We are a start-up that sells engraving software to sign and front-panel makers, and we now want to supply the machine as well.
We need a floor-standing CNC engraving machine that stands on its own electrical cabinet.

1. We need ten a year. The first two must be with pilot users 12 weeks after the order, so nothing may wait for long tooling.
2. The cutter travels 900 mm along the table, 600 mm front to back and 150 mm vertically. It feeds at 80 mm/s in the plane and 50 mm/s vertically.
3. It takes cutters with 6 mm shanks, at 24,000 rpm and 0.6 N m.
4. With 10 kg on the tool at its farthest reach, the tool yields no more than 0.15 mm.
5. The table carries 100 kg, stands 900 to 1,100 mm above the floor and takes our M6 nuts for 8 mm slots. Work 100 mm high passes under the head.
6. Wide sheets can hang over the front edge. Long bars up to 60 mm thick can be stood upright at one end of the table and engraved on their end face.
7. In work, everything stays within 1,600 x 1,100 mm of floor, except the screen, the keyboard and their support. The machine weighs 400 kg at most.
8. It works indoors among chips of plastic, wood and aluminium. Our extractor has a 36 mm hose. Changing a cutter must not mean undoing screws on the extraction.
9. Our tower PC (430 x 185 x 410 mm) goes inside, under lock. A 24 inch screen (VESA 100) and a keyboard are within the operator's reach and can be moved aside. Their support bears a 200 N hand at its worst corner.
10. The supply is 400 V, three phases and neutral, 16 A, with an IEC 60309 plug. One stop button cuts power to drives and cutter, and the head must not sink without power.

# The design

**What has to move**

1. **The table stands still.** A table that moves lengthwise would sweep 1,800 mm even if it were only 900 long. One that moves front to back would sweep 1,200. Both break the floor limit.

2. **One arm carries the head, not a portal.** A portal's front leg would stand where wide sheets hang over. A column therefore runs behind the table on the long axis (X), and an arm reaches forward from it (Y). A short slide on the arm's right side lowers the spindle (Z). The price is a cantilever, so stiffness governs the frame.

3. **The long stroke passes the table's right end.** It ends 80 mm beyond the outer face of a slotted end plate, so a 60 mm bar clamped upright there is fully covered. In exchange, only 820 of the 900 mm lie over the table and end plate.

**Keeping the tool still under 10 kg**

4. **Arm: steel tube 80 x 100 x 6, free for 560 mm.**
   - Bending: 98 x 560³ / (3 x 210,000 x 2.8 million) = 0.01 mm.
   - Twist: the cutter hangs 206 mm beside the tube's centre, which adds about 0.008 mm.
   - A 60 x 60 x 4 tube would give about 0.1 mm in all and leave too little for column, guides and bed.

5. **Column: a welded box.** It has an 18 mm front plate, milled down to 15 mm where the guide blocks sit, a 12 mm cheek that runs forward under the arm as a gusset, and 5 mm side and back. Eight M8 bolts hold the arm. Holes for two 8 mm dowels are reamed through column and arm once the arm is square to X.

6. **Bed: a 100 x 180 x 6 rear beam takes the overturning moment.** Four bearers tie it to a lighter front beam. Two size 20 rails stand 130 mm apart on its back. The tool load and a head of about 15 kg, 0.62 m in front, put (98 + 147) x 615 / 130 = 1,160 N on a pair of blocks. The arm's own weight, about 20 kg at 0.245 m, adds 196 x 245 / 130 = 370 N. Even if one block took all 1,530 N, that is under a tenth of the roughly 17 kN this size is rated for.

7. **Head guides.** Y and Z use size 15 rails with four blocks each. The Y blocks sit behind the spindle so that the cutter reaches the table's first slot. The Z blocks are only 71 mm apart, with the cutter's tip 232 mm below their middle. A 98 N side force at the tip therefore loads the lower pair with 98 x (232 + 36) / 71 = 370 N. This short base is a weak spot of the head.

**Driving three axes**

8. **Ball screws, each driven by a three-phase stepper through a 1:1 toothed belt.** The belt lets the motor lie beside the screw, which keeps the axis short. The moving masses are estimates, taken at 1 m/s².

| Axis | Screw | Motor speed | Force needed, without friction and rotor inertia | Rated |
|---|---|---|---|---|
| X | 20 x 10 | 480 rpm | 98 + 65 = 163 N | 1,200 N |
| Y | 16 x 5 | 960 rpm | 98 + 15 = 113 N | 900 N |
| Z | 12 x 5 | 600 rpm | 98 + 78 + 8 = 184 N | 550 N |

   A preloaded pair of angular contact bearings takes each screw's thrust. The far bearing floats on X and Y; on Z its outer ring is bonded in once it has found its place. The Z motor has a 1 N m brake. An 8 kg slide turns the screw with only 78 x 0.005 / 2π = 0.06 N m.

**A flat table within the weight**

9. **Five aluminium slotted profiles, 120 x 30.** A 25 mm steel plate of this size weighs 135 kg and would take the machine past 400 kg. The profiles lie on aluminium pads. The machine's own spindle skims the three pads within its reach, with a cutter that stands out 15 mm further than the engraving cutter. This makes the table parallel to X and Y and cancels the arm's sag. The fourth pad is faced to match.

10. **100 kg on one plank.** Counting only its skins (75,000 mm⁴), mid-span sag over 370 mm is 0.2 mm. On the 180 mm overhang at the left end, the stress is 180,000 x 15 / 75,000 = 36 N/mm².

**Chips and cutter changes**

11. **A bought 80 mm air-cooled spindle, 1.5 kW with an ER16 collet, sits in two split clamps.** A PVC dust shoe below it has the 36 mm port. Its floor and brush hang on four pairs of magnets and pull off by hand, which bares the collet nut. A gutter shields the X rails and screw, and a sheet roof covers the electrics.

**Cabinet, cables and console**

12. **Welded tube stand with sheet panels.** The PC stands at the left and the electrics hang on one panel. The left door has a cam lock and catches behind the right door, which is bolted from inside.

13. **Three cable chains.** The tightest bend is 46.5 mm for a 7.5 mm cable, or 6.2 diameters. The cable is rated for 5.

14. **Screen and keyboard swing on an arm at the left front leg.** A welded stop limits one pivot and a pin in a slot the other, so that tray and monitor clear the head. A 200 N hand, centred 40 mm in from the tray's end and 20 mm from its front, acts up to 676 mm from the pivot, which gives 135 N m. The equipment adds about 60. At the arm's weakest section, beside the pivot hole, this gives 200,000 / 5,070 = 39 N/mm².

15. **Stopping.** The stop button drops a contactor that feeds drive supply and inverter. The Z brake is fed through the same contactor, so it grips too.

**Making ten a year without tooling**

- Stand, bed, column, arm, console arm: S235 tube and plate, sawn or laser-cut, then welded. Seats for rails, blocks and nut are milled after welding, because welding distorts them.
- Panels, doors, aprons: DC01 sheet, laser-cut, folded where they need a flange, powder coated. Bend allowances and coating masks at the earth studs matter here.
- Carriage, slide, clamps: 6061 aluminium, milled. Rail seats and their shoulders are cut in one clamping.
- Bearing blocks and nut housings: milled and bored, steel on X and Y, aluminium on Z.
- Table and end plate: 6063 profile, sawn and counterbored through the slots.
- Dust shoe and its floor: PVC plate, milled.
- Bought: guides, screws, bearings, motors, belts, chains, spindle, electrics, hinges, locks.

**Assembly**

1. Weld, mill and coat the frames.
2. Fit the wired panel, PC shelf, PC and roof into the stand.
3. Bolt the bed on its four rubber pads.
4. Fit the X rails, screw and motor. Hang the column, then bolt, square and dowel the arm.
5. Build up Y, then Z, then the spindle and shoe.
6. Wire the machine for a first run, with isolator, buttons and the X chain's cables still loose, and test earthing and stop. Skim the pads and screw down the table.
7. Fit the console's arm, the aprons and the keyboard tray, then the back panel with the chain tray and X chain, and lay the cables for good. End panels, doors, buttons and screen follow. Test earthing, stop and homing.

For service, the motor slots tension the belts and the belt guards unscrew. A bit holder reaches the column's inner screws through holes in its back.

**Check against the brief**

1. Ten a year without tooling: met. The 12 weeks: to be tested with suppliers.
2. Travel: met, 900 x 600 x 150. Speeds: met by the rated drives, 80 and 50 mm/s.
3. Cutter drive: met, 24,000 rpm and 1,500 W / 2,513 rad/s = 0.6 N m, with a 6 mm collet.
4. Yield of 0.15 mm: to be tested. The arm accounts for about 0.02; the shares of column, guides, head and bed must be worked out first.
5. Table load: met, at 36 N/mm² against a yield strength of about 170. Height: met, 1,000 mm. M6 slot nuts: met. Headroom: met under the head, 121 mm below its lowest screws. The arm's gusset leaves only 86 mm at the table's back edge, so work 100 mm high must stay about 10 mm short of that edge.
6. Overhanging sheets: met, the aprons end about 18 mm below the table. Upright bars: met, 80 mm of reach.
7. Floor: met, about 1,365 x 957 mm at the ends of travel. Mass: to be tested by weighing. The estimate is about 350 kg.
8. Cutter change: met, the shoe's floor comes off without a screw. Hose: open, the port is bored 36 mm, and the buyer must say whether the hose measures 36 inside or outside. Life among chips: to be tested, since the Y screw runs open and relies on wipers. The cabinet has no floor plate and its fan no filter yet; both must be added against aluminium dust.
9. PC and lock: met, on a shelf 201 mm wide behind the locked doors. Screen and keyboard: met, on an arm that swings through 85°. The 200 N hand: to be tested, because the pivot plate is welded to a leg wall only 3 mm thick, whose stress under 195 N m has yet to be calculated.
10. Supply: met, with an IEC 60309 plug, and no phase's breakers exceed 16 A. Stop and brake: met, 1 N m holds against 0.06.

Other weak spots: the steppers have no encoders, so lost steps show only at the next homing. The Z stroke ends 18 mm below the table top, so the controller must be set to refuse any move that would take the tip lower than that top while it is over the table or end plate. The operator touches off each new cutter on the table, because its length shifts this limit. Lost steps or a wrong touch-off can still drive the cutter into the table, so motor encoders and a tool-length sensor have to be added before release.

Guarding of the cutter: missed. Only a brush that pulls off by hand screens it at 24,000 rpm, and the spindle also starts without the brush. Before any machine goes to a pilot user, the head must get a guard that is interlocked with the spindle and still lets work 100 mm high, overhanging sheets and upright bars pass. Four things have to be worked out: a shape and material that hold back a broken cutter, a way to open the guard for a cutter change, a switch with its lead through the three chains, and a circuit that keeps hands out until the spindle has run down. The model doesn't have this guard yet. The Z belt runs open too and needs a cover, as X and Y have.

design.py (build123d, millimetres) builds the pieces and their assembly, and ends with product, the parts list, where each made piece names the folder of its shop programs. Its other words: bodies: what moves as one, the first standing still; joins: how the copies of a body hold; joints: a tree, each at 0 in the pose drawn; stops: copies that meet at the end of a range; couples: gears, screws, belts and cables; cables: drawn only; order: each copy with the way it comes from, and how far; show: about six seconds of the product at work; slings: cloth or cord fast to two bodies; carries: the load of its use; yearly: how many are made in a year; spec: the ratings, loads, sizes and flows of such a product; drives: what moves each axis; tools: tool points with their payload. Part 1 of 5:

FILE: design.py
"""Cantilever CNC engraving machine on its electrical cabinet.

x runs from the cabinet's front to its back, y from its right end to its left end.
The machine's X axis lies along y, its Y axis along x.
"""

import math
from collections import namedtuple
from functools import cache

from build123d import *


Tube = namedtuple("Tube", "w h wall r")
SHEET, THICK_SHEET = 1.5, 2

# ---- Stand
DEPTH, LENGTH, STAND_TOP = 600, 1140, 760
LEG = Tube(60, 120, 3, 5)
RAIL = Tube(40, 40, 4, 6)
LEG_PLATE_T, FLOOR_GAP, FOOT_NUT_T = 12, 12, 6
LEG_FOOT = FLOOR_GAP + LEG_PLATE_T
LEG_LENGTH = STAND_TOP - LEG_PLATE_T - LEG_FOOT
LEG_X, LEG_Y = (LEG.w / 2, DEPTH - LEG.w / 2), (LEG.h / 2, LENGTH - LEG.h / 2)
RAIL_Z = (110, STAND_TOP - RAIL.h / 2)
LOW_RAIL_TOP = RAIL_Z[0] + RAIL.h / 2
MIDDLE = LENGTH / 2
SEAM = 2
LONG_RAIL, END_RAIL = LENGTH - 2 * LEG.h, DEPTH - 2 * LEG.w
PANEL_X, PANEL_Y, PANEL_Z = 350, (170, 815), (95, 755)
FLOOR_BAR_Y = 490
FLOOR_BAR = PANEL_X + THICK_SHEET - RAIL.w - SHEET
PANEL_RAIL_X = PANEL_X + THICK_SHEET + RAIL.w / 2
SKIRT_Z, LEFT_SKIRT_Z = 15, 60
OPENING_Z, OPENING_LIP = (162, 695), 25
FRONT_SCREW_Y = (MIDDLE - 172, MIDDLE + 172)
BACK_SCREW_Y = (MIDDLE - 400, *FRONT_SCREW_Y, MIDDLE + 400)
END_SCREW_X = (92, DEPTH - 92)
SHELF_Y, SHELF_SCREW_Y = (817, 1018), (875, 957)
GROMMET_HOLE, PANEL_HOLE, BUSH_HOLE = 32, 64, 16  # the panel's hole passes a 25-pin plug in its hood
ROOF_PORTS = ((130, 1010), (440, 1003))
BACK_PORT, PANEL_PORT = (660, 680), (720, 670)
FAN_AT, FAN, FAN_HOLES = (260, 600), 120, 105
SWITCH_AT, GLAND_AT, SOCKET_AT = (140, 607), ((485, 155), (450, 155)), ((352, 412), (455, 412))
SOCKET, SOCKET_HOLES, SOCKET_CUT = (76, 86), (60, 72), 50
SWITCH_SCREWS = [(-18, -18), (18, 18)]
MAINS_PLUG = (700, 520, 30)

# ---- Doors
DOOR_W, DOOR_Z, DOOR_T, DOOR_FACE = 441, (152, 705), 15, -18
DOOR_H = DOOR_Z[1] - DOOR_Z[0]
DOOR_Y = (MIDDLE - 1 - DOOR_W, MIDDLE + 1)
HINGE_X, HINGE_Y, HINGE_KNUCKLE, HINGE_LEAF, HINGE_L = -4, (123, LENGTH - 123), 7, (19, 21), 550
HINGE_Z = sum(DOOR_Z) / 2
HINGE_STRIP = (540, 16, 3)
HINGE_SCREW_Y, HINGE_SCREW_Z = (13, DOOR_Y[0] + SHEET + HINGE_STRIP[1] / 2 - HINGE_Y[0]), [HINGE_Z + k * 120 for k in range(-2, 3)]
LOCK_AT, LOCK_D, LOCK_HEAD = (590, HINGE_Z), 19, 14
CATCH_Y = (MIDDLE - 50, MIDDLE + 50)
DOOR_OPEN = {"right": 112, "left": 100}
BOLT_Y, BOLT_INSET, BOLT_THROW, BOLT_ROD, BOLT_REACH, BOLT_STUDS, BOLT_FOOT = 555, 48, 16, 8, 50, 54, 2
DOOR_INSIDE, LATCH_PLAY = DOOR_FACE + SHEET, 1

# ---- Bed and table
BED_Z, BED_Y = (780, 960), (-15, 1135)
BED_MID, BED_L = sum(BED_Z) / 2, BED_Y[1] - BED_Y[0]
REAR_BEAM, BEAM, BEARER = Tube(100, 180, 6, 12), Tube(60, 180, 3, 6), Tube(60, 180, 5, 10)
FRONT_BEAM_X = 10
BEARER_X = (FRONT_BEAM_X + BEAM.w, DEPTH - REAR_BEAM.w)
BEARER_Y = (BED_Y[0] + BEARER.w / 2, 385, 755, 955)  # the cutter reaches the first three
BOLT_ACCESS, SWITCH_LEAD = 22, ((1052, BED_MID + 40), (1010, BED_MID - 40))
PAD, PAD_SCREW_X, PAD_GRIP = (584, 40, 10), ((40,), (90, 300, 430), (520, 565)), 4  # screws in front beam, bearer and rear beam
GUTTER_X, GUTTER_LIP, GUTTER_SCREW_X, GUTTER_SCREW_Y = (555, 650), 12, 570, (130, 320, 570, 855, 1030)
PROFILE_T, SLOT_PITCH, SLOT_W, SLOT_LIP, SLOT_ROOM, SLOT_DEPTH = 30, 30, 8, 2.2, 16.5, 9  # slot 8 of the 30 series
PLANK_SLOTS, PLANKS = 4, 5
PLANK_W = PLANK_SLOTS * SLOT_PITCH
TABLE_Z = BED_Z[1] + PAD[2] + PROFILE_T
END_X, END_SCREWS_X, END_NOTCH, END_NOTCH_R = (-42, 655), (130, 440), (43, 19), 8
END_Z = (TABLE_Z - PLANK_W / 2, TABLE_Z - PLANK_W - 1.5 * SLOT_PITCH)
PROFILE_GRIP = 16

# ---- Aprons and button panel
APRON_OUT, APRON_Y, APRON_SEAM = 45, (-48, 1180), MIDDLE
LUG = (70, 30, 6)
APRON_Z = BED_Z[0] - LUG[2] - SHEET
APRON_H, APRON_SLOPE, APRON_RETURN = 167.5, 59, 33
LEFT_APRON_L, LEFT_APRON_CUT = 717, 70
LUG_HOLE, LUG_Y, LUG_X = 8, (5, 250, 500, 640, 990), (FRONT_BEAM_X + BEAM.w / 2, DEPTH - REAR_BEAM.w / 2)
APRON_SCREW_IN = 12
BUTTONS, BUTTONS_AT, BUTTON_HOLE = (284, 94), (975, 869), 22.3
BUTTON_Y = {"Stop button": 868, "Start button": 915, "Off button": 957, "Vacuum selector": 1000, "PC button": 1042, "Mains lamp": 1085}
PC_BUTTON_UP = 12

# ---- Guides, ball screws, motors
Guide = namedtuple("Guide", "rail_w rail_h block_w block_l height holes bolt thread seat sink")
HG20 = Guide(20, 17.5, 44, 77.5, 30, (32, 36), 5, 6, 9, 9.5)  # size 20 profile rail, square block
HG15 = Guide(15, 15, 34, 61.4, 28, (26, 26), 4, 5, 9.5, 7.5)  # size 15 profile rail, square block
RAIL_PITCH = 60
Nut = namedtuple("Nut", "d length flange flange_t flats circle bolt")  # DIN 69051 flanged ball nut
Motor = namedtuple("Motor", "size length holes bolt flange pilot shaft shaft_l brake", defaults=(0,))  # NEMA 34 and NEMA 23 faces; brake: its share of the length
Drive = namedtuple("Drive", "d lead nut bearing shoulder block far_block far plate end teeth belt centres motor buffer")
X_DRIVE = Drive(20, 10, Nut(36, 60, 58, 10, 44, 47, 6), (15, 32, 9, 20.4), 25, 25, 20, 1025, 6, 12, 24, 15, 190, Motor(86, 103, 69.6, 6, 10, 73, 12, 32), 35)
Y_DRIVE = Drive(16, 5, Nut(28, 50, 48, 10, 40, 38, 5), (10, 26, 8, 15.1), 21, 20, 44, 710, 5, 8, 20, 9, 137.5, Motor(57, 107, 47.14, 5, 5, 38.1, 8, 25), 28)
Z_DRIVE = Drive(12, 5, Nut(24, 40, 40, 8, 30, 32, 4), (8, 22, 7, 12.5), 17, 18, 14, 318, 5, 6.35, 20, 9, 80, Motor(57, 96, 47.14, 5, 5, 38.1, 6.35, 25, 40), 23)
DRIVES = {"X": X_DRIVE, "Y": Y_DRIVE, "Z": Z_DRIVE}
TRAVEL = {"X": (-43, 867), "Y": (-555, 55), "Z": (-155, 5)}  # buffer to buffer: the strokes of 900, 600 and 150, and 5 to spare at each end
TO_FIXED_END = {"X": -TRAVEL["X"][0], "Y": TRAVEL["Y"][1], "Z": TRAVEL["Z"][1]}
BUFFER_L, FAR_SHOULDER, FLOAT, LOCKNUT_L, BELT_PITCH, BELT_T, HUB_L, TENSION = 15, 4, 1, 12, 5, 1.7, 7, 4
NUT_FIT, LEAD_IN, REAM_STOCK = 0.04, 0.5, 0.2
MOTOR_PLUG, BOND_GAP, NECK_L, GRUB_L = (18, 14), 0.04, 3, 6
CAP_SCREWS, CAP_RIM, RING_SUNK, CAP_GAP = {"X": (5, 43), "Y": (4, 38), "Z": (4, 36)}, (5.5, 2), 1, 0.5  # thread and spacing; round screws and seat
KEYS = {12: (4, 2.5, 20), 8: (2, 1.2, 14), 6.35: (2, 1.2, 14)}  # DIN 6885 A by the shaft's diameter: side, depth in the shaft, length
SHOULDER, TIP_HOLE, PIN = 3, 8, (5, 12)  # height of the milled edges that locate rails and blocks; room for a screw's tip behind a pad; dowel
CIRCLIP, CIRCLIP_COLLAR = {8: (7.6, 0.8), 10: (9.6, 1), 15: (14.3, 1)}, 1.1  # DIN 471 by the shaft's diameter: groove, thickness
# A steel flag slides over each home switch's sensing spot, and trips it 5 mm before the buffer.
SENSOR, SENSOR_HOLES, SENSOR_SPOT, SENSOR_SUNK, SENSOR_GAP, OVERRUN = (30, 18, 10), (-10, -1), 8, 3, 2, 5
FLAG, FLAG_HOLES = (46, 22, 18), [(26, 13), (38, 13)]  # width, foot, leg

# ---- X axis and column
X_SEAT, X_PAD = (30, 25), (90, 6, 8)  # width, thickness, and the width of a pad's shoulder
X_RAIL_X, X_RAIL_Z, X_RAIL_L = DEPTH + X_SEAT[1], (BED_MID - 65, BED_MID + 65), BED_L
X_BLOCK_Y = (895, 1050)
X_SCREW_X = DEPTH + 28
X_BEARING_BLOCK, X_BEARING_BOLTS, X_HOUSING, X_HOUSING_SCREWS = (82, 50), 62, (60, 24), (47, 8, 30)
X_SWITCH_AT, X_HOUSING_BEVEL = (BED_Y[1] - 43, BED_MID + 40), 10
SADDLE_X, SADDLE_T, SADDLE_Y = X_RAIL_X + HG20.height, 15, (855, 1090)
SEAT_W, NUT_SEAT = 50, (63, 1)  # the nut's seat: width, and height over the blocks' seats
COLUMN_BACK, COLUMN_KNEE, COLUMN_TOP, COLUMN_WALL, COLUMN_BEND = 760, 985, 1128, 5, 6
SIDE_LEAN, BACK_LEAN, BACK_KNEE, SIDE_T, GUSSET = 30, 16, 995, 12, (570, 1010)
CAP_T, SCREW_ACCESS, CABLE_HOLE = 14, 16, 25
TOOLING_HOLES = [(915, 971), (1055, 971)]  # through saddle and back, for the studs that hold the welded column on the mill
WINDOW, WINDOW_AT, LINER_T = (54, 26, 10), (705, 850), 2  # where the cables enter the column

# ---- Arm and Y axis
ARM, ARM_X, ARM_FACE, Y_SEAT, Y_PAD = Tube(80, 100, 6, 9), (10, 750), 886, (22, 17), (50, 5, 3)
ARM_FOOT_T, END_RELIEF, RUN_OUT = 10, 0.5, 4
ARM_L, ARM_Y, ARM_Z = ARM_X[1] - ARM_X[0], ARM_FACE + Y_SEAT[1] + ARM.w / 2, COLUMN_TOP + CAP_T + ARM_FOOT_T + ARM.h / 2
ARM_TOP, ARM_W = ARM_Z + ARM.h / 2, ARM.w + Y_SEAT[1]
ARM_BOLT_X, ARM_BOLT_Y = (582, 622, 698, 738), (ARM_Y - 22, ARM_Y + 52)  # one row inside the tube, one beside it
ARM_DOWEL_X, ARM_DOWEL, ARM_INLET_X, ARM_OUTLET_X, ARM_SIDE_PORT_X = (602, 718), (8, 20), 687, 660, 600
TIP_T, TIP_CAP_T = 6, 3
Y_RAIL_Z = [ARM_Z + s * (ARM.h - HG15.rail_w) / 2 for s in (-1, 1)]
Y_SEAT_Z = [ARM_Z + s * (ARM.h - Y_SEAT[0]) / 2 for s in (-1, 1)]
Y_BLOCK_X, Y_SCREW_Y = (598, 660), ARM_FACE - 6  # behind the spindle, so that the cutter comes out to the table's first slot; clear of the bearing block with the buffer pressed in
Y_TIP_BLOCK, Y_TIP_SCREWS, Y_BLOCK_LIP, Y_HOUSING, Y_HOUSING_SCREWS = (48, 16), 37, 20, (48, 19), (37, 13)
Y_SWITCH_AT = (ARM_X[1] + Y_DRIVE.block / 2, Y_SCREW_Y - 4)
Guard = namedtuple("Guard", "length width depth lip heel screws")
GUARDS, GUARD_FOOT = {"X": Guard(260, 88, 36, 24, 48, (75, 235)), "Y": Guard(192, 64, 32, 22, 44, (62, 167))}, 18

# ---- Carriage, Z axis and spindle
HEAD_X = 565
CARRIAGE, CARRIAGE_Z = (150, 300, 20), 1140
CARRIAGE_BACK = ARM_FACE - HG15.height
CARRIAGE_FACE, CARRIAGE_TOP = CARRIAGE_BACK - CARRIAGE[2], CARRIAGE_Z + CARRIAGE[1]
CHANNEL, CARRIAGE_TAIL, CARRIAGE_PIN_X = (46, 5), (127, 148), (601, 655)
Z_RAIL_X, Z_BLOCK_Z, Z_SCREW_Y = (HEAD_X - 40, HEAD_X + 40), (1328.7, 1400), CARRIAGE_FACE - 11.5
Z_BLOCK_LIP, Z_TOP_X, Z_TOP_SCREWS_X, Z_FOOT_SCREWS, Z_HOUSING, Z_HOUSING_SCREWS = 15.5, (535, 640), (545, 628), 72, (44, 15), (34, 9)
Z_EDGE_Y, Z_MOTOR_TURN = CARRIAGE_BACK - 7.5, 30
SLIDE, SLIDE_Z = (120, 273, 15), 1160
SLIDE_LIP = (145, 2)  # where it starts above the slide's foot, and its height
SLIDE_BACK = CARRIAGE_FACE - HG15.height
SLIDE_FACE = SLIDE_BACK - SLIDE[2]
Z_SWITCH_AT = (Z_TOP_X[0] + SENSOR[0] / 2, SLIDE_FACE + SENSOR_GAP + SENSOR[2], CARRIAGE_TOP + Z_DRIVE.block / 2)
SPINDLE_Y, SPINDLE_D, SPINDLE_Z, SPINDLE_CAPS, CUTTER_TIP = 737, 80, (1205, 1448), (35, 23), 1132
CLAMP_Z, CLAMP_T, CLAMP_GAP, CLAMP_EAR, CLAMP_CROWN, CLAMP_SCREWS, CLAMP_BACK_SCREWS = (1235, 1360), 20, 2, 31, 49, 98, 50
SHOE_X, SHOE_W, SHOE_Z, SHOE_T, SHOE_R = (-60, 135), 100, 1193, 29, 12
SHOE_PORT, SHOE_PORT_X, SHOE_DUCT, SHOE_FLOOR, SHOE_SPIGOT, SHOE_MOUTH = 36, 103, (46, 12), 4, 20, 84
SHOE_SEAT = SPINDLE_D + 0.2
SHOE_HANGERS, SHOE_PINS, SHOE_MAGNETS, MAGNET = [(-36, 42), (36, 42)], [(-36, -42), (36, -42)], (100, 70), (8, 3)
SHOE_SPACER, SHOE_PIN_OUT = (10, 5.3, CLAMP_Z[0] - SHOE_Z - SHOE_T), 5
BRUSH_Z, BRUSH_BAND = 1122, (14, 2)

# ---- Cable chains
CHAIN_W, CHAIN_H, CHAIN_LINK, CHAIN_WALL, CHAIN_LIFT, CHAIN_HOLES = 45, 25, 30, 1.6, 13, (9, 23)
TRAY_Y, TRAY_Z, TRAY_OUT, TRAY_LIP = (10, 560), 722, 732, 15
X_CHAIN_X, X_CHAIN_R, X_CHAIN_Y = 702, 55, (410, 520, 850)  # bend, fixed end, moving end
Y_CHAIN_Y, Y_CHAIN_R, Y_CHAIN_X = 936, 50, (217, 520, 505)
Z_CHAIN_X, Z_CHAIN_Z = 498.5, (1533, 1368, 1440)
X_CHAIN_Z, Y_CHAIN_Z = TRAY_Z + THICK_SHEET, ARM_TOP
Z_CHAIN_Y = (CARRIAGE_BACK + THICK_SHEET, SLIDE_FACE - THICK_SHEET)
Z_CHAIN_R = (Z_CHAIN_Y[0] - Z_CHAIN_Y[1]) / 2 + CHAIN_LIFT
CHAIN_SHELF = (50, 36, 6)
BRACKET_X, BRACKET_FOOT, BRACKET_SCREWS = (405, 468, 490, 548), 1282, ((538, 1300), (538, 1360))
BRACKET_SHELF = ((45, 86, 133), (18, 26, 49, 101))  # steps of its outline, along and from the fold
CHAIN_PLATE, CHAIN_PLATE_X, CHAIN_PLATE_SCREWS = (86, 38), 474, ((552, 1409), (552, 1425))

# ---- Console
PIVOT, CONSOLE_Z, CONSOLE_TURN, CONSOLE_REACH, CONSOLE_TAIL = (-40, 1072), 702, 129, 384, 22
CONSOLE = Tube(60, 40, 3, 5)
BUSH, BUSH_BORE, SWIVEL_BORE, WASHER_T = (24.9, 62), 12.1, 12.2, 2.5
PIVOT_PLATE, PIVOT_LUG = (60, 100, 6), (40, 8)
LUG_GAP = BUSH[1] + 2 * WASHER_T
RISER_TOP, RISER_CAP_T, TRAY_TURN = 935, 8, -62.5
SWIVEL_D, SWIVEL_DISC, SWIVEL_STUD, WELD_COLLAR = 80, (16, 5), 35, (13.5, 4)
SWIVEL_WASHER, DISC_SPRING, SPRING_FITTED = (37, 13, 3), (25, 12.2, 0.7, 1.6), 1.1
SWIVEL_PIN, SWIVEL_PIN_AT, ARM_STOP = (8, 16), (31, 60), (50, 8)  # the pin's radius and its angle to the arm
MONITOR_BRACKET, MONITOR_BACK, MONITOR_KNEE, MONITOR_LEAN = (130, 5), 36, 150, 16
MONITOR_FOOT = (460, (15, -130, -168))  # its width under the tray; where it starts to widen, is widest, and ends
MONITOR, MONITOR_DROP, VESA = (550, 340, 45), 60, 100  # VESA 100
DESK_W, DESK_FRONT, DESK_BACK, DESK_LIPS, DESK_SCREWS = 575, 175, 30, (25, 50), [(-45, 8), (45, 8), (-210, -150), (210, -150)]
KEYBOARD_AT, MOUSE_AT = (-50, -95), (230, -90)
CONSOLE_SWING, DESK_SWING = (-30, 55), (-5, 125)  # within both, tray and monitor clear the aprons and the head's whole travel
CONSOLE_CABLE, TIE = ((45, 62), (100, 64), (188, 57), (242, 80), (277, 141)), (11, 3.6, 1, 22)  # along and over the arm; bore, width, thickness, tail

# ---- Vice and electrics
VICE_PLATE, VICE_PLATE_AT, VICE_Y, VICE_BOLT_X, PLATE_BOLT_X = (260, 210, 8), (410, 720), 712, (435, 525), 315
VICE_BASE, VICE_JAW, VICE_BOLTS, WORK = (200, 160, 14), (100, 52), 134, (80, 50, 38)
VICE_WAYS, VICE_SCREW_Z, WORK_X = 26, 37, 20
VICE_SLOT, JAW_PLATE = (-28, 66, 7), (5, 24)  # middle, length and width of a flange's slot; thickness and height
PC, PC_AT = (430, 185, 410), (45, 916)
DRIVER, DRIVER_Y, DRIVER_Z = (48, 140, 100), (750, 677, 603), 265
DRIVE_SUPPLY, DRIVE_SUPPLY_AT = (50, 170, 115), (755, 490)
INVERTER, INVERTER_AT = (115, 260, 150), (248, 350)
BOARD, BOARD_AT, STANDOFF = (100, 145), (562, 475), 10
FILTER, FILTER_AT = (100, 44, 70), (405, 168)
DUCT, DUCT_L, DUCT_SLOT_PITCH = (30, 40), (540, 280), 25
LONG_DUCTS, SHORT_DUCTS = ((800, 410), (485, 410)), ((642.5, 155, 90), (642.5, 370, 90), (640, 530), (335, 335))  # y, z, turn
DIN_L = {"Device rail": 100, "Short rail": 70}  # top-hat rail 35 x 7.5
DIN_PLACES = {"Leakage breaker": (226, 590), "Breaker": (405, 590), "Relay": (415, 380), "Terminal": (415, 255, 90), "Contactor": (315, 590), "Control supply": (692, 490)}
DIN_ROWS = [(["Leakage breaker"], 72), (["Socket breaker", "Breaker", "Breaker", "Drive breaker"], 18), (["Relay"] * 2, 30),
            (["Earth terminal"] * 4 + ["Terminal"] * 3, 10), (["Contactor"], 45), (["Control supply"], 40)]  # devices, pitch
BOARD_ROWS, EARTH_STUD, CARD_Z = (-50, -12, 26), (250, 160), 90
STUD, TAG_T, TAG_L, DOOR_EARTH_Y, DOOR_EARTH_Z = (4, 12), 1, 14, (170, LENGTH - 170), 650
SKIN_EARTH_Y, CORD_D, MOTOR_CABLE_D, SPINDLE_CABLE_D = (440, 520), 9, {"X": 7.5, "Y": 7.5, "Z": 8}, 7.5

# ---- Threads
PITCH = {3: 0.5, 4: 0.7, 5: 0.8, 6: 1, 8: 1.25, 10: 1.5, 12: 1.75}
TAP_DRILL = {3: 2.5, 4: 3.3, 5: 4.2, 6: 5, 8: 6.8, 10: 8.5, 12: 10.2}
CLEARANCE = {3: 3.4, 4: 4.5, 5: 5.5, 6: 6.6, 8: 9, 10: 11, 12: 13.5}
COUNTERBORE = {3: 6.5, 4: 8, 5: 9.5, 6: 11}
CLINCH_NUT = {3: (4.2, 6.3, 1.5), 4: (5.4, 7.9, 2)}  # shank, body, height
LOCK_NUT = {4: (7, 3.2, 1.8), 5: (8, 4.7, 1.5), 6: (10, 5.2, 1.8), 12: (18, 10.8, 3.6)}  # ISO 10511: flats, height, collar
HEAD = {"ISO4762": {3: (5.5, 3), 4: (7, 4), 5: (8.5, 5), 6: (10, 6), 8: (13, 8), 12: (18, 12)}, "ISO7380": {3: (5.7, 1.65), 4: (7.6, 2.2), 5: (9.5, 2.75), 6: (10.5, 3.3)}}

PX, NX, PY, NY, PZ, NZ = (1, 0, 0), (-1, 0, 0), (0, 1, 0), (0, -1, 0), (0, 0, 1), (0, 0, -1)
BOTH = (-1, 1)
ON_BASE = (Align.CENTER, Align.CENTER, Align.MIN)


def tan(degrees):
    return math.tan(math.radians(degrees))


def sin(degrees):
    return math.sin(math.radians(degrees))


def cos(degrees):
    return math.cos(math.radians(degrees))


def aim(origin, z, x):
    """A place whose own z and x point these ways."""
    return Location(Plane(origin, x, z))


def yz(x, y, z):
    """A plate that stands across x: its own x, y and z lie along y, z and x."""
    return aim((x, y, z), PX, PY)


def xz(x, y, z):
    """A plate that stands across y: its own x, y and z lie along x, z and -y."""
    return aim((x, y, z), NY, PX)


def spot(place, x=0, y=0, z=0):
    return tuple((place * Pos(x, y, z)).position)


def heading(place, way):
    return tuple(Vector(spot(place, *way)) - place.position)


def square(w, h=None):
    return [(a * w / 2, b * (h or w) / 2) for a in BOTH for b in BOTH]


def rail_holes(length, first):
    return list(range(first, length - 10, RAIL_PITCH))


# ---- Datums. A screw's datum lies on its axis in the outer face of its fixed bearing block; z points out, y toward what it drives.
SCREW_AT = {"X": aim((X_SCREW_X, BED_Y[1], BED_MID), PY, PZ), "Y": aim((ARM_X[1] + Y_DRIVE.block, Y_SCREW_Y, ARM_Z), PX, PZ), "Z": aim((HEAD_X, Z_SCREW_Y, CARRIAGE_TOP + Z_DRIVE.block), PZ, NX)}
MOTOR_XY = {"X": (0, -X_DRIVE.centres), "Y": (0, -Y_DRIVE.centres), "Z": (-Z_DRIVE.centres * sin(Z_MOTOR_TURN), -Z_DRIVE.centres * cos(Z_MOTOR_TURN))}
MOTOR_AT = {k: SCREW_AT[k] * Pos(*MOTOR_XY[k]) for k in DRIVES}
NUT_AT = {k: SCREW_AT[k] * Pos(0, 0, -d.block - BUFFER_L - TO_FIXED_END[k]) for k, d in DRIVES.items()}
HOUSING_AT = {k: NUT_AT[k] * Pos(0, 0, -d.nut.length) for k, d in DRIVES.items()}
FAR_AT = {k: SCREW_AT[k] * Pos(0, 0, -d.far - d.far_block) for k, d in DRIVES.items()}
HOUSING_BASE = {"X": SADDLE_X - NUT_SEAT[1] - X_SCREW_X, "Y": Y_SCREW_Y - CARRIAGE_BACK, "Z": Z_SCREW_Y - SLIDE_BACK}
PULLEY_Z = LOCKNUT_L + 1
PULLEYS_AT = {k: (Pos(0, 0, PULLEY_Z), Pos(0, 0, PULLEY_Z + d.belt + 4) * Rot(180, 0, 0)) for k, d in DRIVES.items()}  # on the screw and on the motor
KEY_AT = {k: aim((d.end / 2 - KEYS[d.end][1], 0, d.belt + 3 + HUB_L - KEYS[d.end][2] / 2), PX, PZ) for k, d in DRIVES.items()}  # in its pulley
CAP_FLANGE = {k: d.plate - 1 for k, d in DRIVES.items()}
X_BLOCK_MIDDLES = [spot(SCREW_AT["X"], 0, 0, -X_DRIVE.block / 2)[1], spot(FAR_AT["X"], 0, 0, X_DRIVE.far_block / 2)[1]]
Y_TIP_X, Y_PAD_Y, Y_PAD_L = spot(FAR_AT["Y"], 0, 0, Y_DRIVE.far_block / 2)[0], ARM_FACE + Y_SEAT[1] - Y_PAD[1], Y_DRIVE.far_block - 4
CONSOLE_AT = Pos(*PIVOT, CONSOLE_Z) * Rot(0, 0, CONSOLE_TURN)
SWIVEL = spot(CONSOLE_AT, CONSOLE_REACH)[:2]
DESK_AT = Pos(*SWIVEL, RISER_TOP + RISER_CAP_T + SWIVEL_DISC[1]) * Rot(0, 0, TRAY_TURN)
DESK_TOP = MONITOR_BRACKET[1] + THICK_SHEET
CAP_AT = CONSOLE_AT * Pos(CONSOLE_REACH, 0, RISER_TOP - CONSOLE_Z)
SWIVEL_PIN_XY = (SWIVEL_PIN_AT[0] * cos(SWIVEL_PIN_AT[1]), SWIVEL_PIN_AT[0] * sin(SWIVEL_PIN_AT[1]))
# Swung in, the arm's tail meets the stop's face; swung back, its flank meets the stop's nose. Both count from the pivot.
SWUNG_BACK, SWUNG_IN = CONSOLE_TURN + CONSOLE_SWING[0] - 90, CONSOLE_TURN + CONSOLE_SWING[1] - 180
STOP_FACE = CONSOLE_TAIL * sin(SWUNG_IN) + CONSOLE.h / 2 * cos(SWUNG_IN)
STOP_NOSE = (CONSOLE.h / 2 - STOP_FACE * sin(SWUNG_BACK)) / cos(SWUNG_BACK)
TIE_AT = [CONSOLE_AT * aim((CONSOLE_CABLE[n][0], 0, CONSOLE_CABLE[n][1]), (cos(rise), 0, sin(rise)), (sin(rise), 0, -cos(rise))) for n, rise in ((0, 0), (2, 5), (4, 75))]
MONITOR_AT = DESK_AT * Pos(0, MONITOR_BACK, MONITOR_KNEE) * Rot(90 - MONITOR_LEAN, 0, 0) * Pos(0, MONITOR[1] / 2 - MONITOR_DROP, 0)
SPINDLE_AT = Pos(HEAD_X, SPINDLE_Y, 0)
BUTTON_AT = {name: aim((-APRON_OUT - THICK_SHEET, y, BUTTONS_AT[1] + PC_BUTTON_UP * (name == "PC button")), NX, NY) for name, y in BUTTON_Y.items()}
HINGE_AT = [aim((HINGE_X, HINGE_Y[0], HINGE_Z), PZ, PX), aim((HINGE_X, HINGE_Y[1], HINGE_Z), NZ, PX)]
STRIP_AT = [aim((DOOR_FACE + DOOR_T, y - s * HINGE_SCREW_Y[1], HINGE_Z), NX, PZ) for y, s in zip(HINGE_Y, BOTH)]
LOCK_PLACE = aim((DOOR_FACE, *LOCK_AT), NX, NY)
SWITCH_PLACE = xz(SWITCH_AT[0], -SHEET, SWITCH_AT[1])
VICE_AT = Pos(VICE_BOLT_X[0] + 10, VICE_Y, TABLE_Z + VICE_PLATE[2])
SLOT_NUTS = [(x, VICE_Y + s * VICE_BOLTS / 2) for x in VICE_BOLT_X for s in BOTH] + [(PLATE_BOLT_X, VICE_PLATE_AT[1] + s * 80) for s in BOTH]


def on_panel(y, z, turn=0, lift=0):
    """A device's place on the mounting panel, its own z toward the doors."""
    return aim((PANEL_X - lift, y, z), NX, NY) * Rot(0, 0, turn)


DIN_AT = [on_panel(*place) for place in DIN_PLACES.values()]
BOLT_AT = [aim((DOOR_INSIDE, BOLT_Y, DOOR_Z[0] + BOLT_INSET), PX, NZ), aim((DOOR_INSIDE, BOLT_Y, DOOR_Z[1] - BOLT_INSET), PX, PZ)]
BOLT_STUD_AT = [at * Pos(s * BOLT_STUDS / 2, 0) for at in BOLT_AT for s in BOTH]
# Earth points, each on the inner face of its piece; x points along the lead.
EARTH_STUDS = {
    "Mounting panel": ("frame", aim((PANEL_X, *EARTH_STUD), NX, PY), THICK_SHEET),
    "Right panel": ("frame", aim((200, 0, 560), PY, PZ), SHEET),
    "Left panel": ("frame", aim((290, LENGTH, 380), NY, PZ), SHEET),
    "Back panel": ("frame", aim((DEPTH, SKIN_EARTH_Y[0], 640), NX, PZ), SHEET),
    "Roof": ("frame", aim((470, SKIN_EARTH_Y[1], STAND_TOP), NZ, PX), SHEET),
    "Right door": ("right door", aim((DOOR_INSIDE, DOOR_EARTH_Y[0], DOOR_EARTH_Z), PX, NZ), SHEET),
    "Left door": ("left door", aim((DOOR_INSIDE, DOOR_EARTH_Y[1], DOOR_EARTH_Z), PX, NZ), SHEET),
}
Earth = namedtuple("Earth", "screw body wall places")
EARTH_SCREWS = {
    "Panel rail": Earth("Stand earth screw", "frame", RAIL.wall, [aim((PANEL_X + THICK_SHEET, 140, RAIL_Z[0]), NX, PZ), aim((PANEL_X + THICK_SHEET, 1040, RAIL_Z[1]), NX, NZ)]),
    "Front rail": Earth("Door earth screw", "frame", RAIL.wall, [aim((SHEET + RAIL.w, y, RAIL_Z[1]), PX, NZ) for y in DOOR_EARTH_Y]),
    "Rear rail": Earth("Skin earth screw", "frame", RAIL.wall, [aim((DEPTH - RAIL.w, y, RAIL_Z[1]), NX, NZ) for y in SKIN_EARTH_Y]),
    "Rear beam": Earth("Bed earth screw", "frame", REAR_BEAM.wall, [aim((BEARER_X[1], 1040, BED_Z[0] + 22), NX, NY)]),
    "Column cheek": Earth("Column earth screw", "column", SIDE_T, [aim((X_CHAIN_X + 17, ARM_FACE, 915), NY, NZ)]),
    "Left front leg": Earth("Pivot earth screw", "frame", LEG.wall, [aim((0, 1118, 680), NX, NZ)]),
    "Console arm": Earth("Console earth screw", "console arm", CONSOLE.wall, [CONSOLE_AT * aim((70, 0, -CONSOLE.w / 2), NZ, NX)]),
}
CHAIN_ENDS = {
    "Tray chain end": aim((X_CHAIN_X, X_CHAIN_Y[1], X_CHAIN_Z), PZ, PY),
    "Column chain end": aim((X_CHAIN_X, X_CHAIN_Y[2], X_CHAIN_Z + 2 * X_CHAIN_R), PZ, PY),
    "Arm chain end": aim((Y_CHAIN_X[1], Y_CHAIN_Y, Y_CHAIN_Z), PZ, PX),
    "Shelf chain end": aim((Y_CHAIN_X[2], Y_CHAIN_Y, Y_CHAIN_Z + 2 * Y_CHAIN_R), PZ, PX),
    "Carriage chain end": aim((Z_CHAIN_X, Z_CHAIN_Y[0], Z_CHAIN_Z[1]), PY, NZ),
    "Slide chain end": aim((Z_CHAIN_X, Z_CHAIN_Y[1], Z_CHAIN_Z[2]), NY, NZ),
}
ENDS_OF = {k: list(CHAIN_ENDS)[2 * n:2 * n + 2] for n, k in enumerate(DRIVES)}

# ---- Where every copy stands, by the body that carries it
STAND = {
    "Right front leg": [Pos(LEG_X[0], LEG_Y[0], LEG_FOOT)],
    "Left front leg": [Pos(LEG_X[0], LEG_Y[1], LEG_FOOT)],
    "Rear leg": [Pos(LEG_X[1], y, LEG_FOOT) for y in LEG_Y],
    "Leg plate": [Pos(x, y, z) for z in (FLOOR_GAP, STAND_TOP - LEG_PLATE_T) for x in LEG_X for y in LEG_Y],
    "Front rail": [aim((SHEET + RAIL.w / 2, LEG.h, z), PY, NX) for z in RAIL_Z],
    "Rear rail": [aim((DEPTH - RAIL.w / 2, LEG.h, z), PY, PX) for z in RAIL_Z],
    "End rail": [aim((LEG.w, y, z), PX, out) for y, out in ((RAIL.w / 2, NY), (LENGTH - RAIL.w / 2, PY)) for z in RAIL_Z],
    "Panel rail": [aim((PANEL_RAIL_X, RAIL.w, z), PY, NX) for z in RAIL_Z],
    "Floor bar": [aim((SHEET + RAIL.w, FLOOR_BAR_Y, RAIL_Z[0]), PX, PY)],
    "Pivot plate": [yz(-PIVOT_PLATE[2], PIVOT[1], CONSOLE_Z)],
    "Pivot lug": [Pos(*PIVOT, z) for z in (CONSOLE_Z - LUG_GAP / 2 - PIVOT_LUG[1], CONSOLE_Z + LUG_GAP / 2)],
    "Arm stop": [xz(PIVOT[0] + STOP_NOSE, PIVOT[1] + STOP_FACE + ARM_STOP[1], CONSOLE_Z)],
    "Levelling foot": [Pos(x, y, 0) for x in LEG_X for y in LEG_Y],
    "Foot nut": [Pos(x, y, FLOOR_GAP - FOOT_NUT_T) for x in LEG_X for y in LEG_Y],
    "Right panel": [xz(0, 0, 0)],
    "Left panel": [xz(0, LENGTH + SHEET, 0)],
    "Back panel": [yz(DEPTH, 0, 0)],
    "Roof": [Pos(0, 0, STAND_TOP)],
    "Sill": [yz(0, MIDDLE, SKIRT_Z)],
    "Lintel": [yz(0, MIDDLE, OPENING_Z[1])],
    "PC shelf": [Pos(0, SHELF_Y[0], LOW_RAIL_TOP)],
    "Chain tray": [Pos(DEPTH + SHEET, TRAY_Y[0], TRAY_Z)],
    "Grommet": [*(Pos(x, y, STAND_TOP) for x, y in ROOF_PORTS), yz(DEPTH, *BACK_PORT)],
    "Panel grommet": [yz(PANEL_X, *PANEL_PORT)],
    "Hinge": HINGE_AT,
    "Door catch": [Pos(DOOR_FACE + SHEET, y, OPENING_Z[1]) for y in CATCH_Y],
    "Isolator": [SWITCH_PLACE * Pos(0, 0, -SHEET)],
    "Isolator plate": [SWITCH_PLACE],
    "Isolator knob": [SWITCH_PLACE],
    "Gland": [xz(x, -SHEET, z) for x, z in GLAND_AT],
    "Gland nut": [aim((x, 0, z), PY, PX) for x, z in GLAND_AT],
    "Gland plug": [xz(GLAND_AT[1][0], -SHEET, GLAND_AT[1][1])],
    "Mains plug": [aim(MAINS_PLUG, PY, PX)],
    "Socket": [aim((x, LENGTH + SHEET, z), PY, NX) for x, z in SOCKET_AT],
    "Fan": [aim((DEPTH, *FAN_AT), NX, NY)],
    "Pivot bolt": [Pos(*PIVOT, CONSOLE_Z + LUG_GAP / 2 + PIVOT_LUG[1])],
    "Pivot nut": [aim((*PIVOT, CONSOLE_Z - LUG_GAP / 2 - PIVOT_LUG[1]), NZ, PX)],
    "Pivot washer": [Pos(*PIVOT, z) for z in (CONSOLE_Z - LUG_GAP / 2, CONSOLE_Z + BUSH[1] / 2)],
}
ELECTRICS = {
    "Mounting panel": [yz(PANEL_X, PANEL_Y[0], PANEL_Z[0])],
    "Stepper driver": [on_panel(y, DRIVER_Z) for y in DRIVER_Y],
    "Driver plug": [on_panel(y, DRIVER_Z, lift=DRIVER[2]) for y in DRIVER_Y],
    "Drive supply": [on_panel(*DRIVE_SUPPLY_AT)],
    "Inverter": [on_panel(*INVERTER_AT)],
    "Mains filter": [on_panel(*FILTER_AT)],
    "Board standoff": [on_panel(*BOARD_AT) * Pos(x, y) for x, y in square(BOARD[0] - 10, BOARD[1] - 10)],
    "Interface board": [on_panel(*BOARD_AT, lift=STANDOFF)],
    "Long duct": [on_panel(*place) for place in LONG_DUCTS],
    "Short duct": [on_panel(*place) for place in SHORT_DUCTS],
    "Device rail": DIN_AT[:4],
    "Short rail": DIN_AT[4:],
    **{name: [rail * Pos((n - (len(row) - 1) / 2) * pitch, 0) for n, device in enumerate(row) if device == name] for rail, (row, pitch) in zip(DIN_AT, DIN_ROWS) for name in row},
    "Computer": [Pos(*PC_AT, LOW_RAIL_TOP + THICK_SHEET)],
    "Computer bezel": [Pos(*PC_AT, LOW_RAIL_TOP + THICK_SHEET)],
    "Motion card": [Pos(PC_AT[0] + PC[0], PC_AT[1], LOW_RAIL_TOP + THICK_SHEET + CARD_Z)],
}
BED = {
    "Bed pad": [Pos(x, y, STAND_TOP) for x in LEG_X for y in LEG_Y],
    "Rear beam": [aim((DEPTH - REAR_BEAM.w / 2, BED_Y[0], BED_MID), PY, NX)],
    "Front beam": [aim((FRONT_BEAM_X + BEAM.w / 2, BED_Y[0], BED_MID), PY, NX)],
    "End bearer": [yz(BEARER_X[0], BEARER_Y[0], BED_MID)],
    "Bearer": [yz(BEARER_X[0], y, BED_MID) for y in BEARER_Y[1:]],
    "X rail seat": [aim((X_RAIL_X, BED_Y[0], z), PX, PY) for z in X_RAIL_Z],
    "Apron lug": [Pos(APRON_SCREW_IN - APRON_OUT, y, BED_Z[0] - LUG[2]) for y in LUG_Y] + [aim((x, APRON_Y[1] - APRON_SCREW_IN, BED_Z[0] - LUG[2]), PZ, NY) for x in LUG_X],
    "Table pad": [Pos(DEPTH / 2, y, BED_Z[1]) for y in BEARER_Y[:-1]],
    "End pad": [Pos(DEPTH / 2, BEARER_Y[-1], BED_Z[1])],
    "Table plank": [aim(((k + 0.5) * PLANK_W, BED_Y[0], TABLE_Z - PROFILE_T / 2), PY, NX) for k in range(PLANKS)],
    "Upper end profile": [aim((END_X[0], BED_Y[0] - PROFILE_T / 2, END_Z[0]), PX, PZ)],
    "Lower end profile": [aim((END_X[0], BED_Y[0] - PROFILE_T / 2, END_Z[1]), PX, PZ)],
    "Right apron": [yz(-APRON_OUT, APRON_Y[0], APRON_Z)],
    "Button apron": [yz(-APRON_OUT, APRON_SEAM, APRON_Z)],
    "End apron": [xz(-APRON_OUT, APRON_Y[1], APRON_Z)],
    "Button panel": [yz(-APRON_OUT - THICK_SHEET, *BUTTONS_AT)],
    **{name: [at] for name, at in BUTTON_AT.items()},
    "Stop mushroom": [BUTTON_AT["Stop button"]],
    "Button nut": [at * Pos(0, 0, -THICK_SHEET - 4) for at in BUTTON_AT.values()],
    "Slot nut": [Pos(x, y, TABLE_Z - SLOT_LIP) for x, y in SLOT_NUTS],
    "Vice plate": [Pos(*VICE_PLATE_AT, TABLE_Z)],
    "Vice": [VICE_AT],
    "Vice jaw": [VICE_AT],
    "Vice spindle": [VICE_AT],
    "Jaw plate": [VICE_AT * Pos(WORK_X + s * (WORK[0] + JAW_PLATE[0]) / 2, 0, VICE_JAW[1] - JAW_PLATE[1]) for s in BOTH],
    "Workpiece": [VICE_AT * Pos(WORK_X, 0, VICE_WAYS)],
    "X rail": [aim((X_RAIL_X, BED_Y[0], z), PX, PY) for z in X_RAIL_Z],
    "X switch": [yz(DEPTH, *X_SWITCH_AT)],
    "X screw pad": [aim((DEPTH + X_PAD[1], y - X_DRIVE.block / 2, BED_MID + (X_PAD[0] - X_BEARING_BLOCK[0]) / 2 - X_PAD[2]), PX, PY) for y in X_BLOCK_MIDDLES],
    "Cable bush": [aim((DEPTH, *SWITCH_LEAD[0]), PX, PY), aim((BEARER_X[1], *SWITCH_LEAD[1]), NX, PY)],
    "Chip gutter": [Pos(0, 0, BED_Z[1])],
}
COLUMN = {
    "X block": [aim((X_RAIL_X, y, z), PX, PY) for z in X_RAIL_Z for y in X_BLOCK_Y],
    "Saddle": [yz(SADDLE_X, SADDLE_Y[0], BED_Z[0])],
    "Column cheek": [xz(SADDLE_X, ARM_FACE + SIDE_T, BED_Z[0])],
    "Column side": [xz(SADDLE_X + SADDLE_T, SADDLE_Y[1], BED_Z[0])],
    "Column back": [yz(COLUMN_BACK, ARM_FACE, BED_Z[0])],
    "Column cap": [Pos(GUSSET[0], ARM_FACE, COLUMN_TOP)],
    "Chain shelf": [Pos(X_CHAIN_X, ARM_FACE - CHAIN_SHELF[1] / 2, X_CHAIN_Z + 2 * X_CHAIN_R - CHAIN_SHELF[2])],
    "Window liner": [xz(WINDOW_AT[0], ARM_FACE + SIDE_T, WINDOW_AT[1])],
    "Arm dowel": [Pos(x, ARM_BOLT_Y[1], ARM_TOP - ARM.h - ARM_DOWEL[1]) for x in ARM_DOWEL_X],
    "Arm foot": [Pos(GUSSET[0], ARM_FACE, COLUMN_TOP + CAP_T)],
    "Access plug": [Pos(x, ARM_BOLT_Y[0], ARM_TOP) for x in ARM_BOLT_X],
    "Arm tube": [yz(ARM_X[0], ARM_Y, ARM_Z)],
    "Upper Y seat": [xz(ARM_X[0], ARM_FACE, Y_SEAT_Z[1])],
    "Lower Y seat": [xz(ARM_X[0], ARM_FACE, Y_SEAT_Z[0])],
    "Tip plate": [yz(ARM_X[0] - TIP_T, ARM_FACE + ARM_W / 2, ARM_Z)],
    "Tip cap": [yz(ARM_X[0] - TIP_T - TIP_CAP_T, ARM_FACE + ARM_W / 2, ARM_Z)],
    "Y rail": [xz(ARM_X[0], ARM_FACE, z) for z in Y_RAIL_Z],
    "Y switch": [aim((*Y_SWITCH_AT, ARM_TOP), PZ, NY)],
    "Y screw pad": [xz(Y_TIP_X - Y_PAD_L / 2, Y_PAD_Y, ARM_Z + (Y_PAD[0] - Y_TIP_BLOCK[0]) / 2 - Y_PAD[2])],
    "Switch flag": [aim((DEPTH + SENSOR[2] + SENSOR_GAP, X_SWITCH_AT[0] + SENSOR_SPOT + OVERRUN - TO_FIXED_END["X"], BED_MID + X_HOUSING[0] / 2), PZ, NY)],
    "Cable bush": [aim((ARM_SIDE_PORT_X, ARM_Y + ARM.w / 2, ARM_Z), PY, PX)],
    "Inlet bush": [aim((ARM_INLET_X, ARM_Y, COLUMN_TOP), NZ, PX)],
    "Outlet bush": [Pos(ARM_OUTLET_X, ARM_Y, ARM_TOP)],
}
CARRIER = {
    "Y block": [xz(x, ARM_FACE, z) for z in Y_RAIL_Z for x in Y_BLOCK_X],
    "Carriage": [xz(HEAD_X, CARRIAGE_BACK, CARRIAGE_Z)],
    "Carriage dowel": [xz(x, CARRIAGE_BACK + 5, Y_RAIL_Z[1] + (HG15.block_w + PIN[0]) / 2) for x in CARRIAGE_PIN_X],
    "Z rail": [aim((x, CARRIAGE_FACE, CARRIAGE_Z), NY, PZ) for x in Z_RAIL_X],
    "Z switch": [aim(Z_SWITCH_AT, NY, NX)],
    "Switch flag": [aim((Y_SWITCH_AT[0] + OVERRUN - TO_FIXED_END["Y"], CARRIAGE_BACK, ARM_TOP + SENSOR[2] + SENSOR_GAP), PY, NX)],
    "Z bumper": [aim((x, SLIDE_BACK + 7, CARRIAGE_Z), NZ, PX) for x in Z_RAIL_X],
    "Chain bracket": [xz(0, Z_CHAIN_Y[0], BRACKET_FOOT)],
}
SLIDER = {
    "Z block": [aim((x, CARRIAGE_FACE, z), NY, PZ) for x in Z_RAIL_X for z in Z_BLOCK_Z],
    "Slide": [xz(HEAD_X, SLIDE_BACK, SLIDE_Z)],
    "Spindle clamp": [SPINDLE_AT * Pos(0, 0, z) for z in CLAMP_Z],
    "Clamp cap": [SPINDLE_AT * Pos(0, 0, z) for z in CLAMP_Z],
    "Clamp dowel": [xz(HEAD_X, SLIDE_FACE + PIN[1] / 2, z + CLAMP_T / 2) for z in CLAMP_Z],
    **{name: [SPINDLE_AT * Pos(0, 0, SPINDLE_Z[0])] for name in ("Spindle stator", "Spindle top", "Spindle nose")},
    "Dust shoe": [SPINDLE_AT * Pos(0, 0, SHOE_Z)],
    "Shoe spacer": [SPINDLE_AT * Pos(x, y, SHOE_Z + SHOE_T) for x, y in SHOE_HANGERS],
    "Shoe dowel": [SPINDLE_AT * Pos(x, y, SHOE_Z - SHOE_PIN_OUT) for x, y in SHOE_PINS],
    "Shoe magnet": [SPINDLE_AT * Pos(x, y, SHOE_Z) for x, y in square(*SHOE_MAGNETS)],
    "Floor magnet": [SPINDLE_AT * Pos(x, y, SHOE_Z - MAGNET[1]) for x, y in square(*SHOE_MAGNETS)],
    "Shoe floor": [SPINDLE_AT * Pos(0, 0, SHOE_Z - SHOE_SPIGOT)],
    "Brush band": [SPINDLE_AT * Pos(0, 0, SHOE_Z - SHOE_SPIGOT)],
    "Brush": [SPINDLE_AT * Pos(0, 0, BRUSH_Z)],
    "Chain plate": [xz(CHAIN_PLATE_X, SLIDE_FACE, Z_CHAIN_Z[2] - CHAIN_PLATE[1])],
}
PLACES = {
    "frame": {**STAND, **ELECTRICS, **BED},
    "column": COLUMN,
    "carriage": CARRIER,
    "slide": SLIDER,
    "spindle": {**{name: [SPINDLE_AT * Pos(0, 0, SPINDLE_Z[0])] for name in ("Spindle rotor", "Collet", "Collet nut")}, "Cutter": [SPINDLE_AT * Pos(0, 0, CUTTER_TIP)]},
    "right door": {"Right door": [yz(DOOR_FACE, DOOR_Y[0], DOOR_Z[0])], "Right hinge leaf": HINGE_AT[:1], "Hinge strip": STRIP_AT[:1],
                   "Door bolt": BOLT_AT, "Bolt stud": [at * Pos(0, 0, -SHEET) for at in BOLT_STUD_AT], "Bolt nut": [at * Pos(0, 0, BOLT_FOOT) for at in BOLT_STUD_AT]},
    "lower bolt": {"Bolt rod": BOLT_AT[:1]},
    "upper bolt": {"Bolt rod": BOLT_AT[1:]},
    "left door": {"Left door": [yz(DOOR_FACE, DOOR_Y[1], DOOR_Z[0])], "Left hinge leaf": HINGE_AT[1:], "Hinge strip": STRIP_AT[1:], "Lock barrel": [LOCK_PLACE], "Lock nut": [LOCK_PLACE * Pos(0, 0, -SHEET - 4)]},
    "lock": {"Lock core": [LOCK_PLACE], "Lock tongue": [LOCK_PLACE * Pos(0, 0, -DOOR_T - LATCH_PLAY - 2)]},
    "console arm": {
        "Console arm": [CONSOLE_AT * aim((0, 0, 0), PX, PZ)],
        "Console riser": [CONSOLE_AT * Pos(CONSOLE_REACH, 0, 0)],
        "Console bush": [CONSOLE_AT * Pos(0, 0, -BUSH[1] / 2)],
        "Riser cap": [CAP_AT],
        "Swivel stud": [CAP_AT * Pos(0, 0, RISER_CAP_T)],
        "Swivel pin": [CAP_AT * Pos(*SWIVEL_PIN_XY, 1)],
        "Swivel disc": [CAP_AT * Pos(0, 0, RISER_CAP_T)],
        "Swivel washer": [DESK_AT * Pos(0, 0, DESK_TOP)],
        "Swivel spring": [DESK_AT * Pos(0, 0, DESK_TOP + SWIVEL_WASHER[2])],
        "Swivel nut": [DESK_AT * Pos(0, 0, DESK_TOP + SWIVEL_WASHER[2] + SPRING_FITTED)],
        "Cable tie": TIE_AT,
    },
    "desk": {
        "Monitor bracket": [DESK_AT],
        "Keyboard tray": [DESK_AT * Pos(0, 0, MONITOR_BRACKET[1])],
        "Monitor": [MONITOR_AT],
        "Screen": [MONITOR_AT],
        "Keyboard": [DESK_AT * Pos(*KEYBOARD_AT, DESK_TOP)],
        "Mouse": [DESK_AT * Pos(*MOUSE_AT, DESK_TOP)],
    },
}
CARRIES = {"X": ("frame", "column"), "Y": ("column", "carriage"), "Z": ("carriage", "slide")}

for k, drive in DRIVES.items():
    fixed, moving = CARRIES[k]
    at, width = SCREW_AT[k], drive.bearing[2]
    pair, far = [at * Pos(0, 0, -RING_SUNK - n * width) for n in (2, 1)], [at * Pos(0, 0, -drive.far - FAR_SHOULDER - FLOAT - width)]
    pulleys = [shaft * seat for shaft, seat in zip((at, MOTOR_AT[k]), PULLEYS_AT[k])]
    (side, sunk, _), keys = KEYS[drive.end], [p * KEY_AT[k] for p in pulleys]
    grubs = [p * aim((drive.end / 2 - sunk + side + GRUB_L, 0, drive.belt + 4 + HUB_L / 2), PX, PY) for p in pulleys]
    PLACES[fixed] |= {
        f"{k} bearing block": [at * Pos(0, 0, -drive.block)], f"{k} end block": [FAR_AT[k]], f"{k} motor plate": [at], f"{k} stator": [MOTOR_AT[k]],
        f"{k} thrust outer ring": pair, f"{k} end outer ring": far, f"{k} bearing cap": [at * Pos(0, 0, CAP_GAP + CAP_FLANGE[k]) * Rot(180, 0, 0)],
        f"{k} buffer": [at * Pos(0, 0, z) for z in (-drive.block - BUFFER_L, -drive.far)][:1 if k == "Z" else 2],
        f"{k} belt": [at * Pos(0, 0, PULLEY_Z + 2) * Rot(0, 0, math.degrees(math.atan2(*MOTOR_XY[k][::-1])))],
    }
    PLACES[moving] |= {f"{k} ball nut": [NUT_AT[k]], f"{k} nut housing": [HOUSING_AT[k]]}
    PLACES[f"{k} screw"] = {f"{k} ball screw": [at], f"{k} thrust inner ring": pair, f"{k} end inner ring": far, f"{k} circlip": [far[0] * Pos(0, 0, -CIRCLIP[drive.bearing[0]][1])],
                            f"{k} lock nut": [at * Pos(0, 0, -RING_SUNK)], f"{k} screw key": keys[:1], f"{k} screw pulley": pulleys[:1], f"{k} screw grub": grubs[:1]}
    PLACES[f"{k} rotor"] = {f"{k} rotor": [MOTOR_AT[k]], f"{k} motor key": keys[1:], f"{k} motor pulley": pulleys[1:], f"{k} motor grub": grubs[1:]}
    for body, name in zip(CARRIES[k], ENDS_OF[k]):
        PLACES[body][name] = [CHAIN_ENDS[name]]
for k, guard in GUARDS.items():
    PLACES[CARRIES[k][0]][f"{k} belt guard"] = [SCREW_AT[k] * Pos(0, guard.lip, DRIVES[k].plate + guard.depth - SHEET) * Rot(0, 0, -90)]
for point in EARTH_SCREWS.values():
    PLACES[point.body].setdefault("Earth tag", []).extend(point.places)
for body, at, t in EARTH_STUDS.values():
    for name, z in (("Earth stud", -t), ("Earth tag", 0), ("Earth nut", TAG_T)):
        PLACES[body].setdefault(name, []).append(at * Pos(0, 0, z))
PLACES["frame"]["X chain"] = [aim((X_CHAIN_X, X_CHAIN_Y[0], X_CHAIN_Z + CHAIN_LIFT + X_CHAIN_R), PX, PY)]
PLACES["column"]["Y chain"] = [xz(Y_CHAIN_X[0], Y_CHAIN_Y, Y_CHAIN_Z + CHAIN_LIFT + Y_CHAIN_R)]
PLACES["carriage"]["Z chain"] = [aim((Z_CHAIN_X, sum(Z_CHAIN_Y) / 2, Z_CHAIN_Z[0]), NX, NZ)]
AT = {name: [at for others in PLACES.values() for at in others.get(name, [])] for pieces in PLACES.values() for name in pieces}

# ---- Screws. Each row sets the screws and the holes for them.
# seats: where the heads bear; grip: from there to the tapped piece; wall: its thickness where the thread goes through; sunk: counterbore;
# nut: what lies behind a wall that is too thin to be tapped.
# Bed bolts, set screws and the screws of guides, drives and head go in with medium threadlocker, which isn't listed as a join
Screws = namedtuple("Screws", "standard d length body seats way through into grip wall sunk nut", defaults=(None, 0, None))
CAP, BUTTON, CLINCH, NYLOC = "ISO4762", "ISO7380", "CLINCH", "ISO10511"


def seats(places, points, z=None):
    """Points given on a piece, for each of its copies."""
    return [spot(at, *p) if z is None else spot(at, *p, z) for at in places for p in points]


def block_seats(k, guide, grip):
    return seats(AT[f"{k} block"], square(*guide.holes[::-1]), guide.height + grip)


X_RAIL_HOLES, Y_RAIL_HOLES, Z_RAIL_HOLES = rail_holes(X_RAIL_L, 35), rail_holes(ARM_L, 40), rail_holes(CARRIAGE[1], 20)
PLANK_SCREW_X = [k * PLANK_W + x for k in range(PLANKS) for x in (SLOT_PITCH / 2, PLANK_W - SLOT_PITCH / 2)]
END_SCREW_Z = (END_Z[0] - SLOT_PITCH / 2, END_Z[0] - 1.5 * SLOT_PITCH, END_Z[1] + SLOT_PITCH, END_Z[1] - SLOT_PITCH)
SENSOR_SEATS, SENSOR_GRIP = [(x, 0) for x in SENSOR_HOLES], SENSOR[2] - SENSOR_SUNK
END_SEATS = [(x, 0) for x in CHAIN_HOLES]
TRAY_SCREW_Y = BACK_SCREW_Y[:2]
SCREWS = {
    "Right panel screw": Screws(BUTTON, 4, 8, "frame", [(x, -SHEET, z) for x in END_SCREW_X for z in RAIL_Z], PY, ["Right panel"], ["End rail"], SHEET, RAIL.wall),
    "Left panel screw": Screws(BUTTON, 4, 8, "frame", [(x, LENGTH + SHEET, z) for x in END_SCREW_X for z in RAIL_Z], NY, ["Left panel"], ["End rail"], SHEET, RAIL.wall),
    "Front screw": Screws(BUTTON, 4, 8, "frame", [(0, y, z) for y in FRONT_SCREW_Y for z in RAIL_Z], PX, ["Sill", "Lintel"], ["Front rail"], SHEET, RAIL.wall),
    "Back screw": Screws(BUTTON, 4, 8, "frame", [(DEPTH + SHEET, y, z) for y in BACK_SCREW_Y for z in RAIL_Z if z == RAIL_Z[0] or y not in TRAY_SCREW_Y], NX, ["Back panel"], ["Rear rail"], SHEET, RAIL.wall),
    "Tray screw": Screws(BUTTON, 4, 8, "frame", [(DEPTH + SHEET + THICK_SHEET, y, RAIL_Z[1]) for y in TRAY_SCREW_Y], NX, ["Chain tray", "Back panel"], ["Rear rail"], SHEET + THICK_SHEET, RAIL.wall),
    "Roof screw": Screws(BUTTON, 4, 8, "frame", [(PANEL_RAIL_X, v, STAND_TOP + SHEET) for y in SHELF_SCREW_Y for v in (y, LENGTH - y)], NZ, ["Roof"], ["Panel rail"], SHEET, RAIL.wall),
    "Shelf screw": Screws(BUTTON, 4, 8, "frame", [(PANEL_RAIL_X, y, LOW_RAIL_TOP + THICK_SHEET) for y in SHELF_SCREW_Y], NZ, ["PC shelf"], ["Panel rail"], THICK_SHEET, RAIL.wall),
    "Mounting panel screw": Screws(BUTTON, 4, 8, "frame", [(PANEL_X, y, z) for y in (PANEL_Y[0] + 40, PANEL_Y[1] - 60) for z in RAIL_Z], PX, ["Mounting panel"], ["Panel rail"], THICK_SHEET, RAIL.wall),
    "Hinge screw": Screws(BUTTON, 3, 6, "frame", [(-SHEET, y + s * HINGE_SCREW_Y[0], z) for y, s in zip(HINGE_Y, BOTH) for z in HINGE_SCREW_Z], PX, ["Hinge"], ["Right front leg", "Left front leg"], SHEET, LEG.wall),
    "Right door screw": Screws(BUTTON, 3, 6, "right door", [(-SHEET, HINGE_Y[0] + HINGE_SCREW_Y[1], z) for z in HINGE_SCREW_Z], NX, ["Right hinge leaf"], ["Hinge strip"], SHEET, HINGE_STRIP[2]),
    "Left door screw": Screws(BUTTON, 3, 6, "left door", [(-SHEET, HINGE_Y[1] - HINGE_SCREW_Y[1], z) for z in HINGE_SCREW_Z], NX, ["Left hinge leaf"], ["Hinge strip"], SHEET, HINGE_STRIP[2]),
    "Catch screw": Screws(BUTTON, 3, 8, "frame", [(15, y + s * 14, OPENING_Z[1] - 3) for y in CATCH_Y for s in BOTH], PZ, ["Door catch"], ["Lintel"], 3, SHEET, nut=CLINCH),
    "Tongue screw": Screws(BUTTON, 5, 8, "lock", seats(AT["Lock tongue"], [(0, 0, 0)]), NX, [], ["Lock core"], 0.2),
    "Isolator screw": Screws(BUTTON, 4, 10, "frame", seats([SWITCH_PLACE], SWITCH_SCREWS, 3), PY, ["Isolator plate", "Right panel"], ["Isolator"], 3 + SHEET),
    "Socket screw": Screws(BUTTON, 3, 8, "frame", seats(AT["Socket"], square(*SOCKET_HOLES), 4), NY, ["Socket"], ["Left panel"], 4, SHEET, nut=CLINCH),
    "Fan screw": Screws(BUTTON, 4, 10, "frame", seats(AT["Fan"], square(FAN_HOLES), -SHEET), NX, ["Back panel"], ["Fan"], SHEET),
    "Driver screw": Screws(BUTTON, 4, 8, "frame", seats(AT["Stepper driver"], [(0, s * (DRIVER[1] / 2 + 6)) for s in BOTH], 2), PX, ["Stepper driver"], ["Mounting panel"], 2, THICK_SHEET, nut=CLINCH),
    "Device screw": Screws(BUTTON, 4, 8, "frame", [p for name, size in (("Drive supply", DRIVE_SUPPLY), ("Inverter", INVERTER), ("Mains filter", FILTER)) for p in seats(AT[name], [(0, s * (size[1] / 2 + 6)) for s in BOTH], 2)],
                           PX, ["Drive supply", "Inverter", "Mains filter"], ["Mounting panel"], 2, THICK_SHEET, nut=CLINCH),
    "Device rail screw": Screws(BUTTON, 4, 6, "frame", [p for name, length in DIN_L.items() for p in seats(AT[name], [(s * (length / 2 - 7), 0) for s in BOTH], 1)], PX, list(DIN_L), ["Mounting panel"], 1, THICK_SHEET, nut=CLINCH),
    "Board screw": Screws(CAP, 3, 16, "frame", seats(AT["Board standoff"], [(0, 0)], STANDOFF + 1.6), PX, ["Interface board"], ["Mounting panel"], STANDOFF + 1.6, THICK_SHEET, nut=CLINCH),
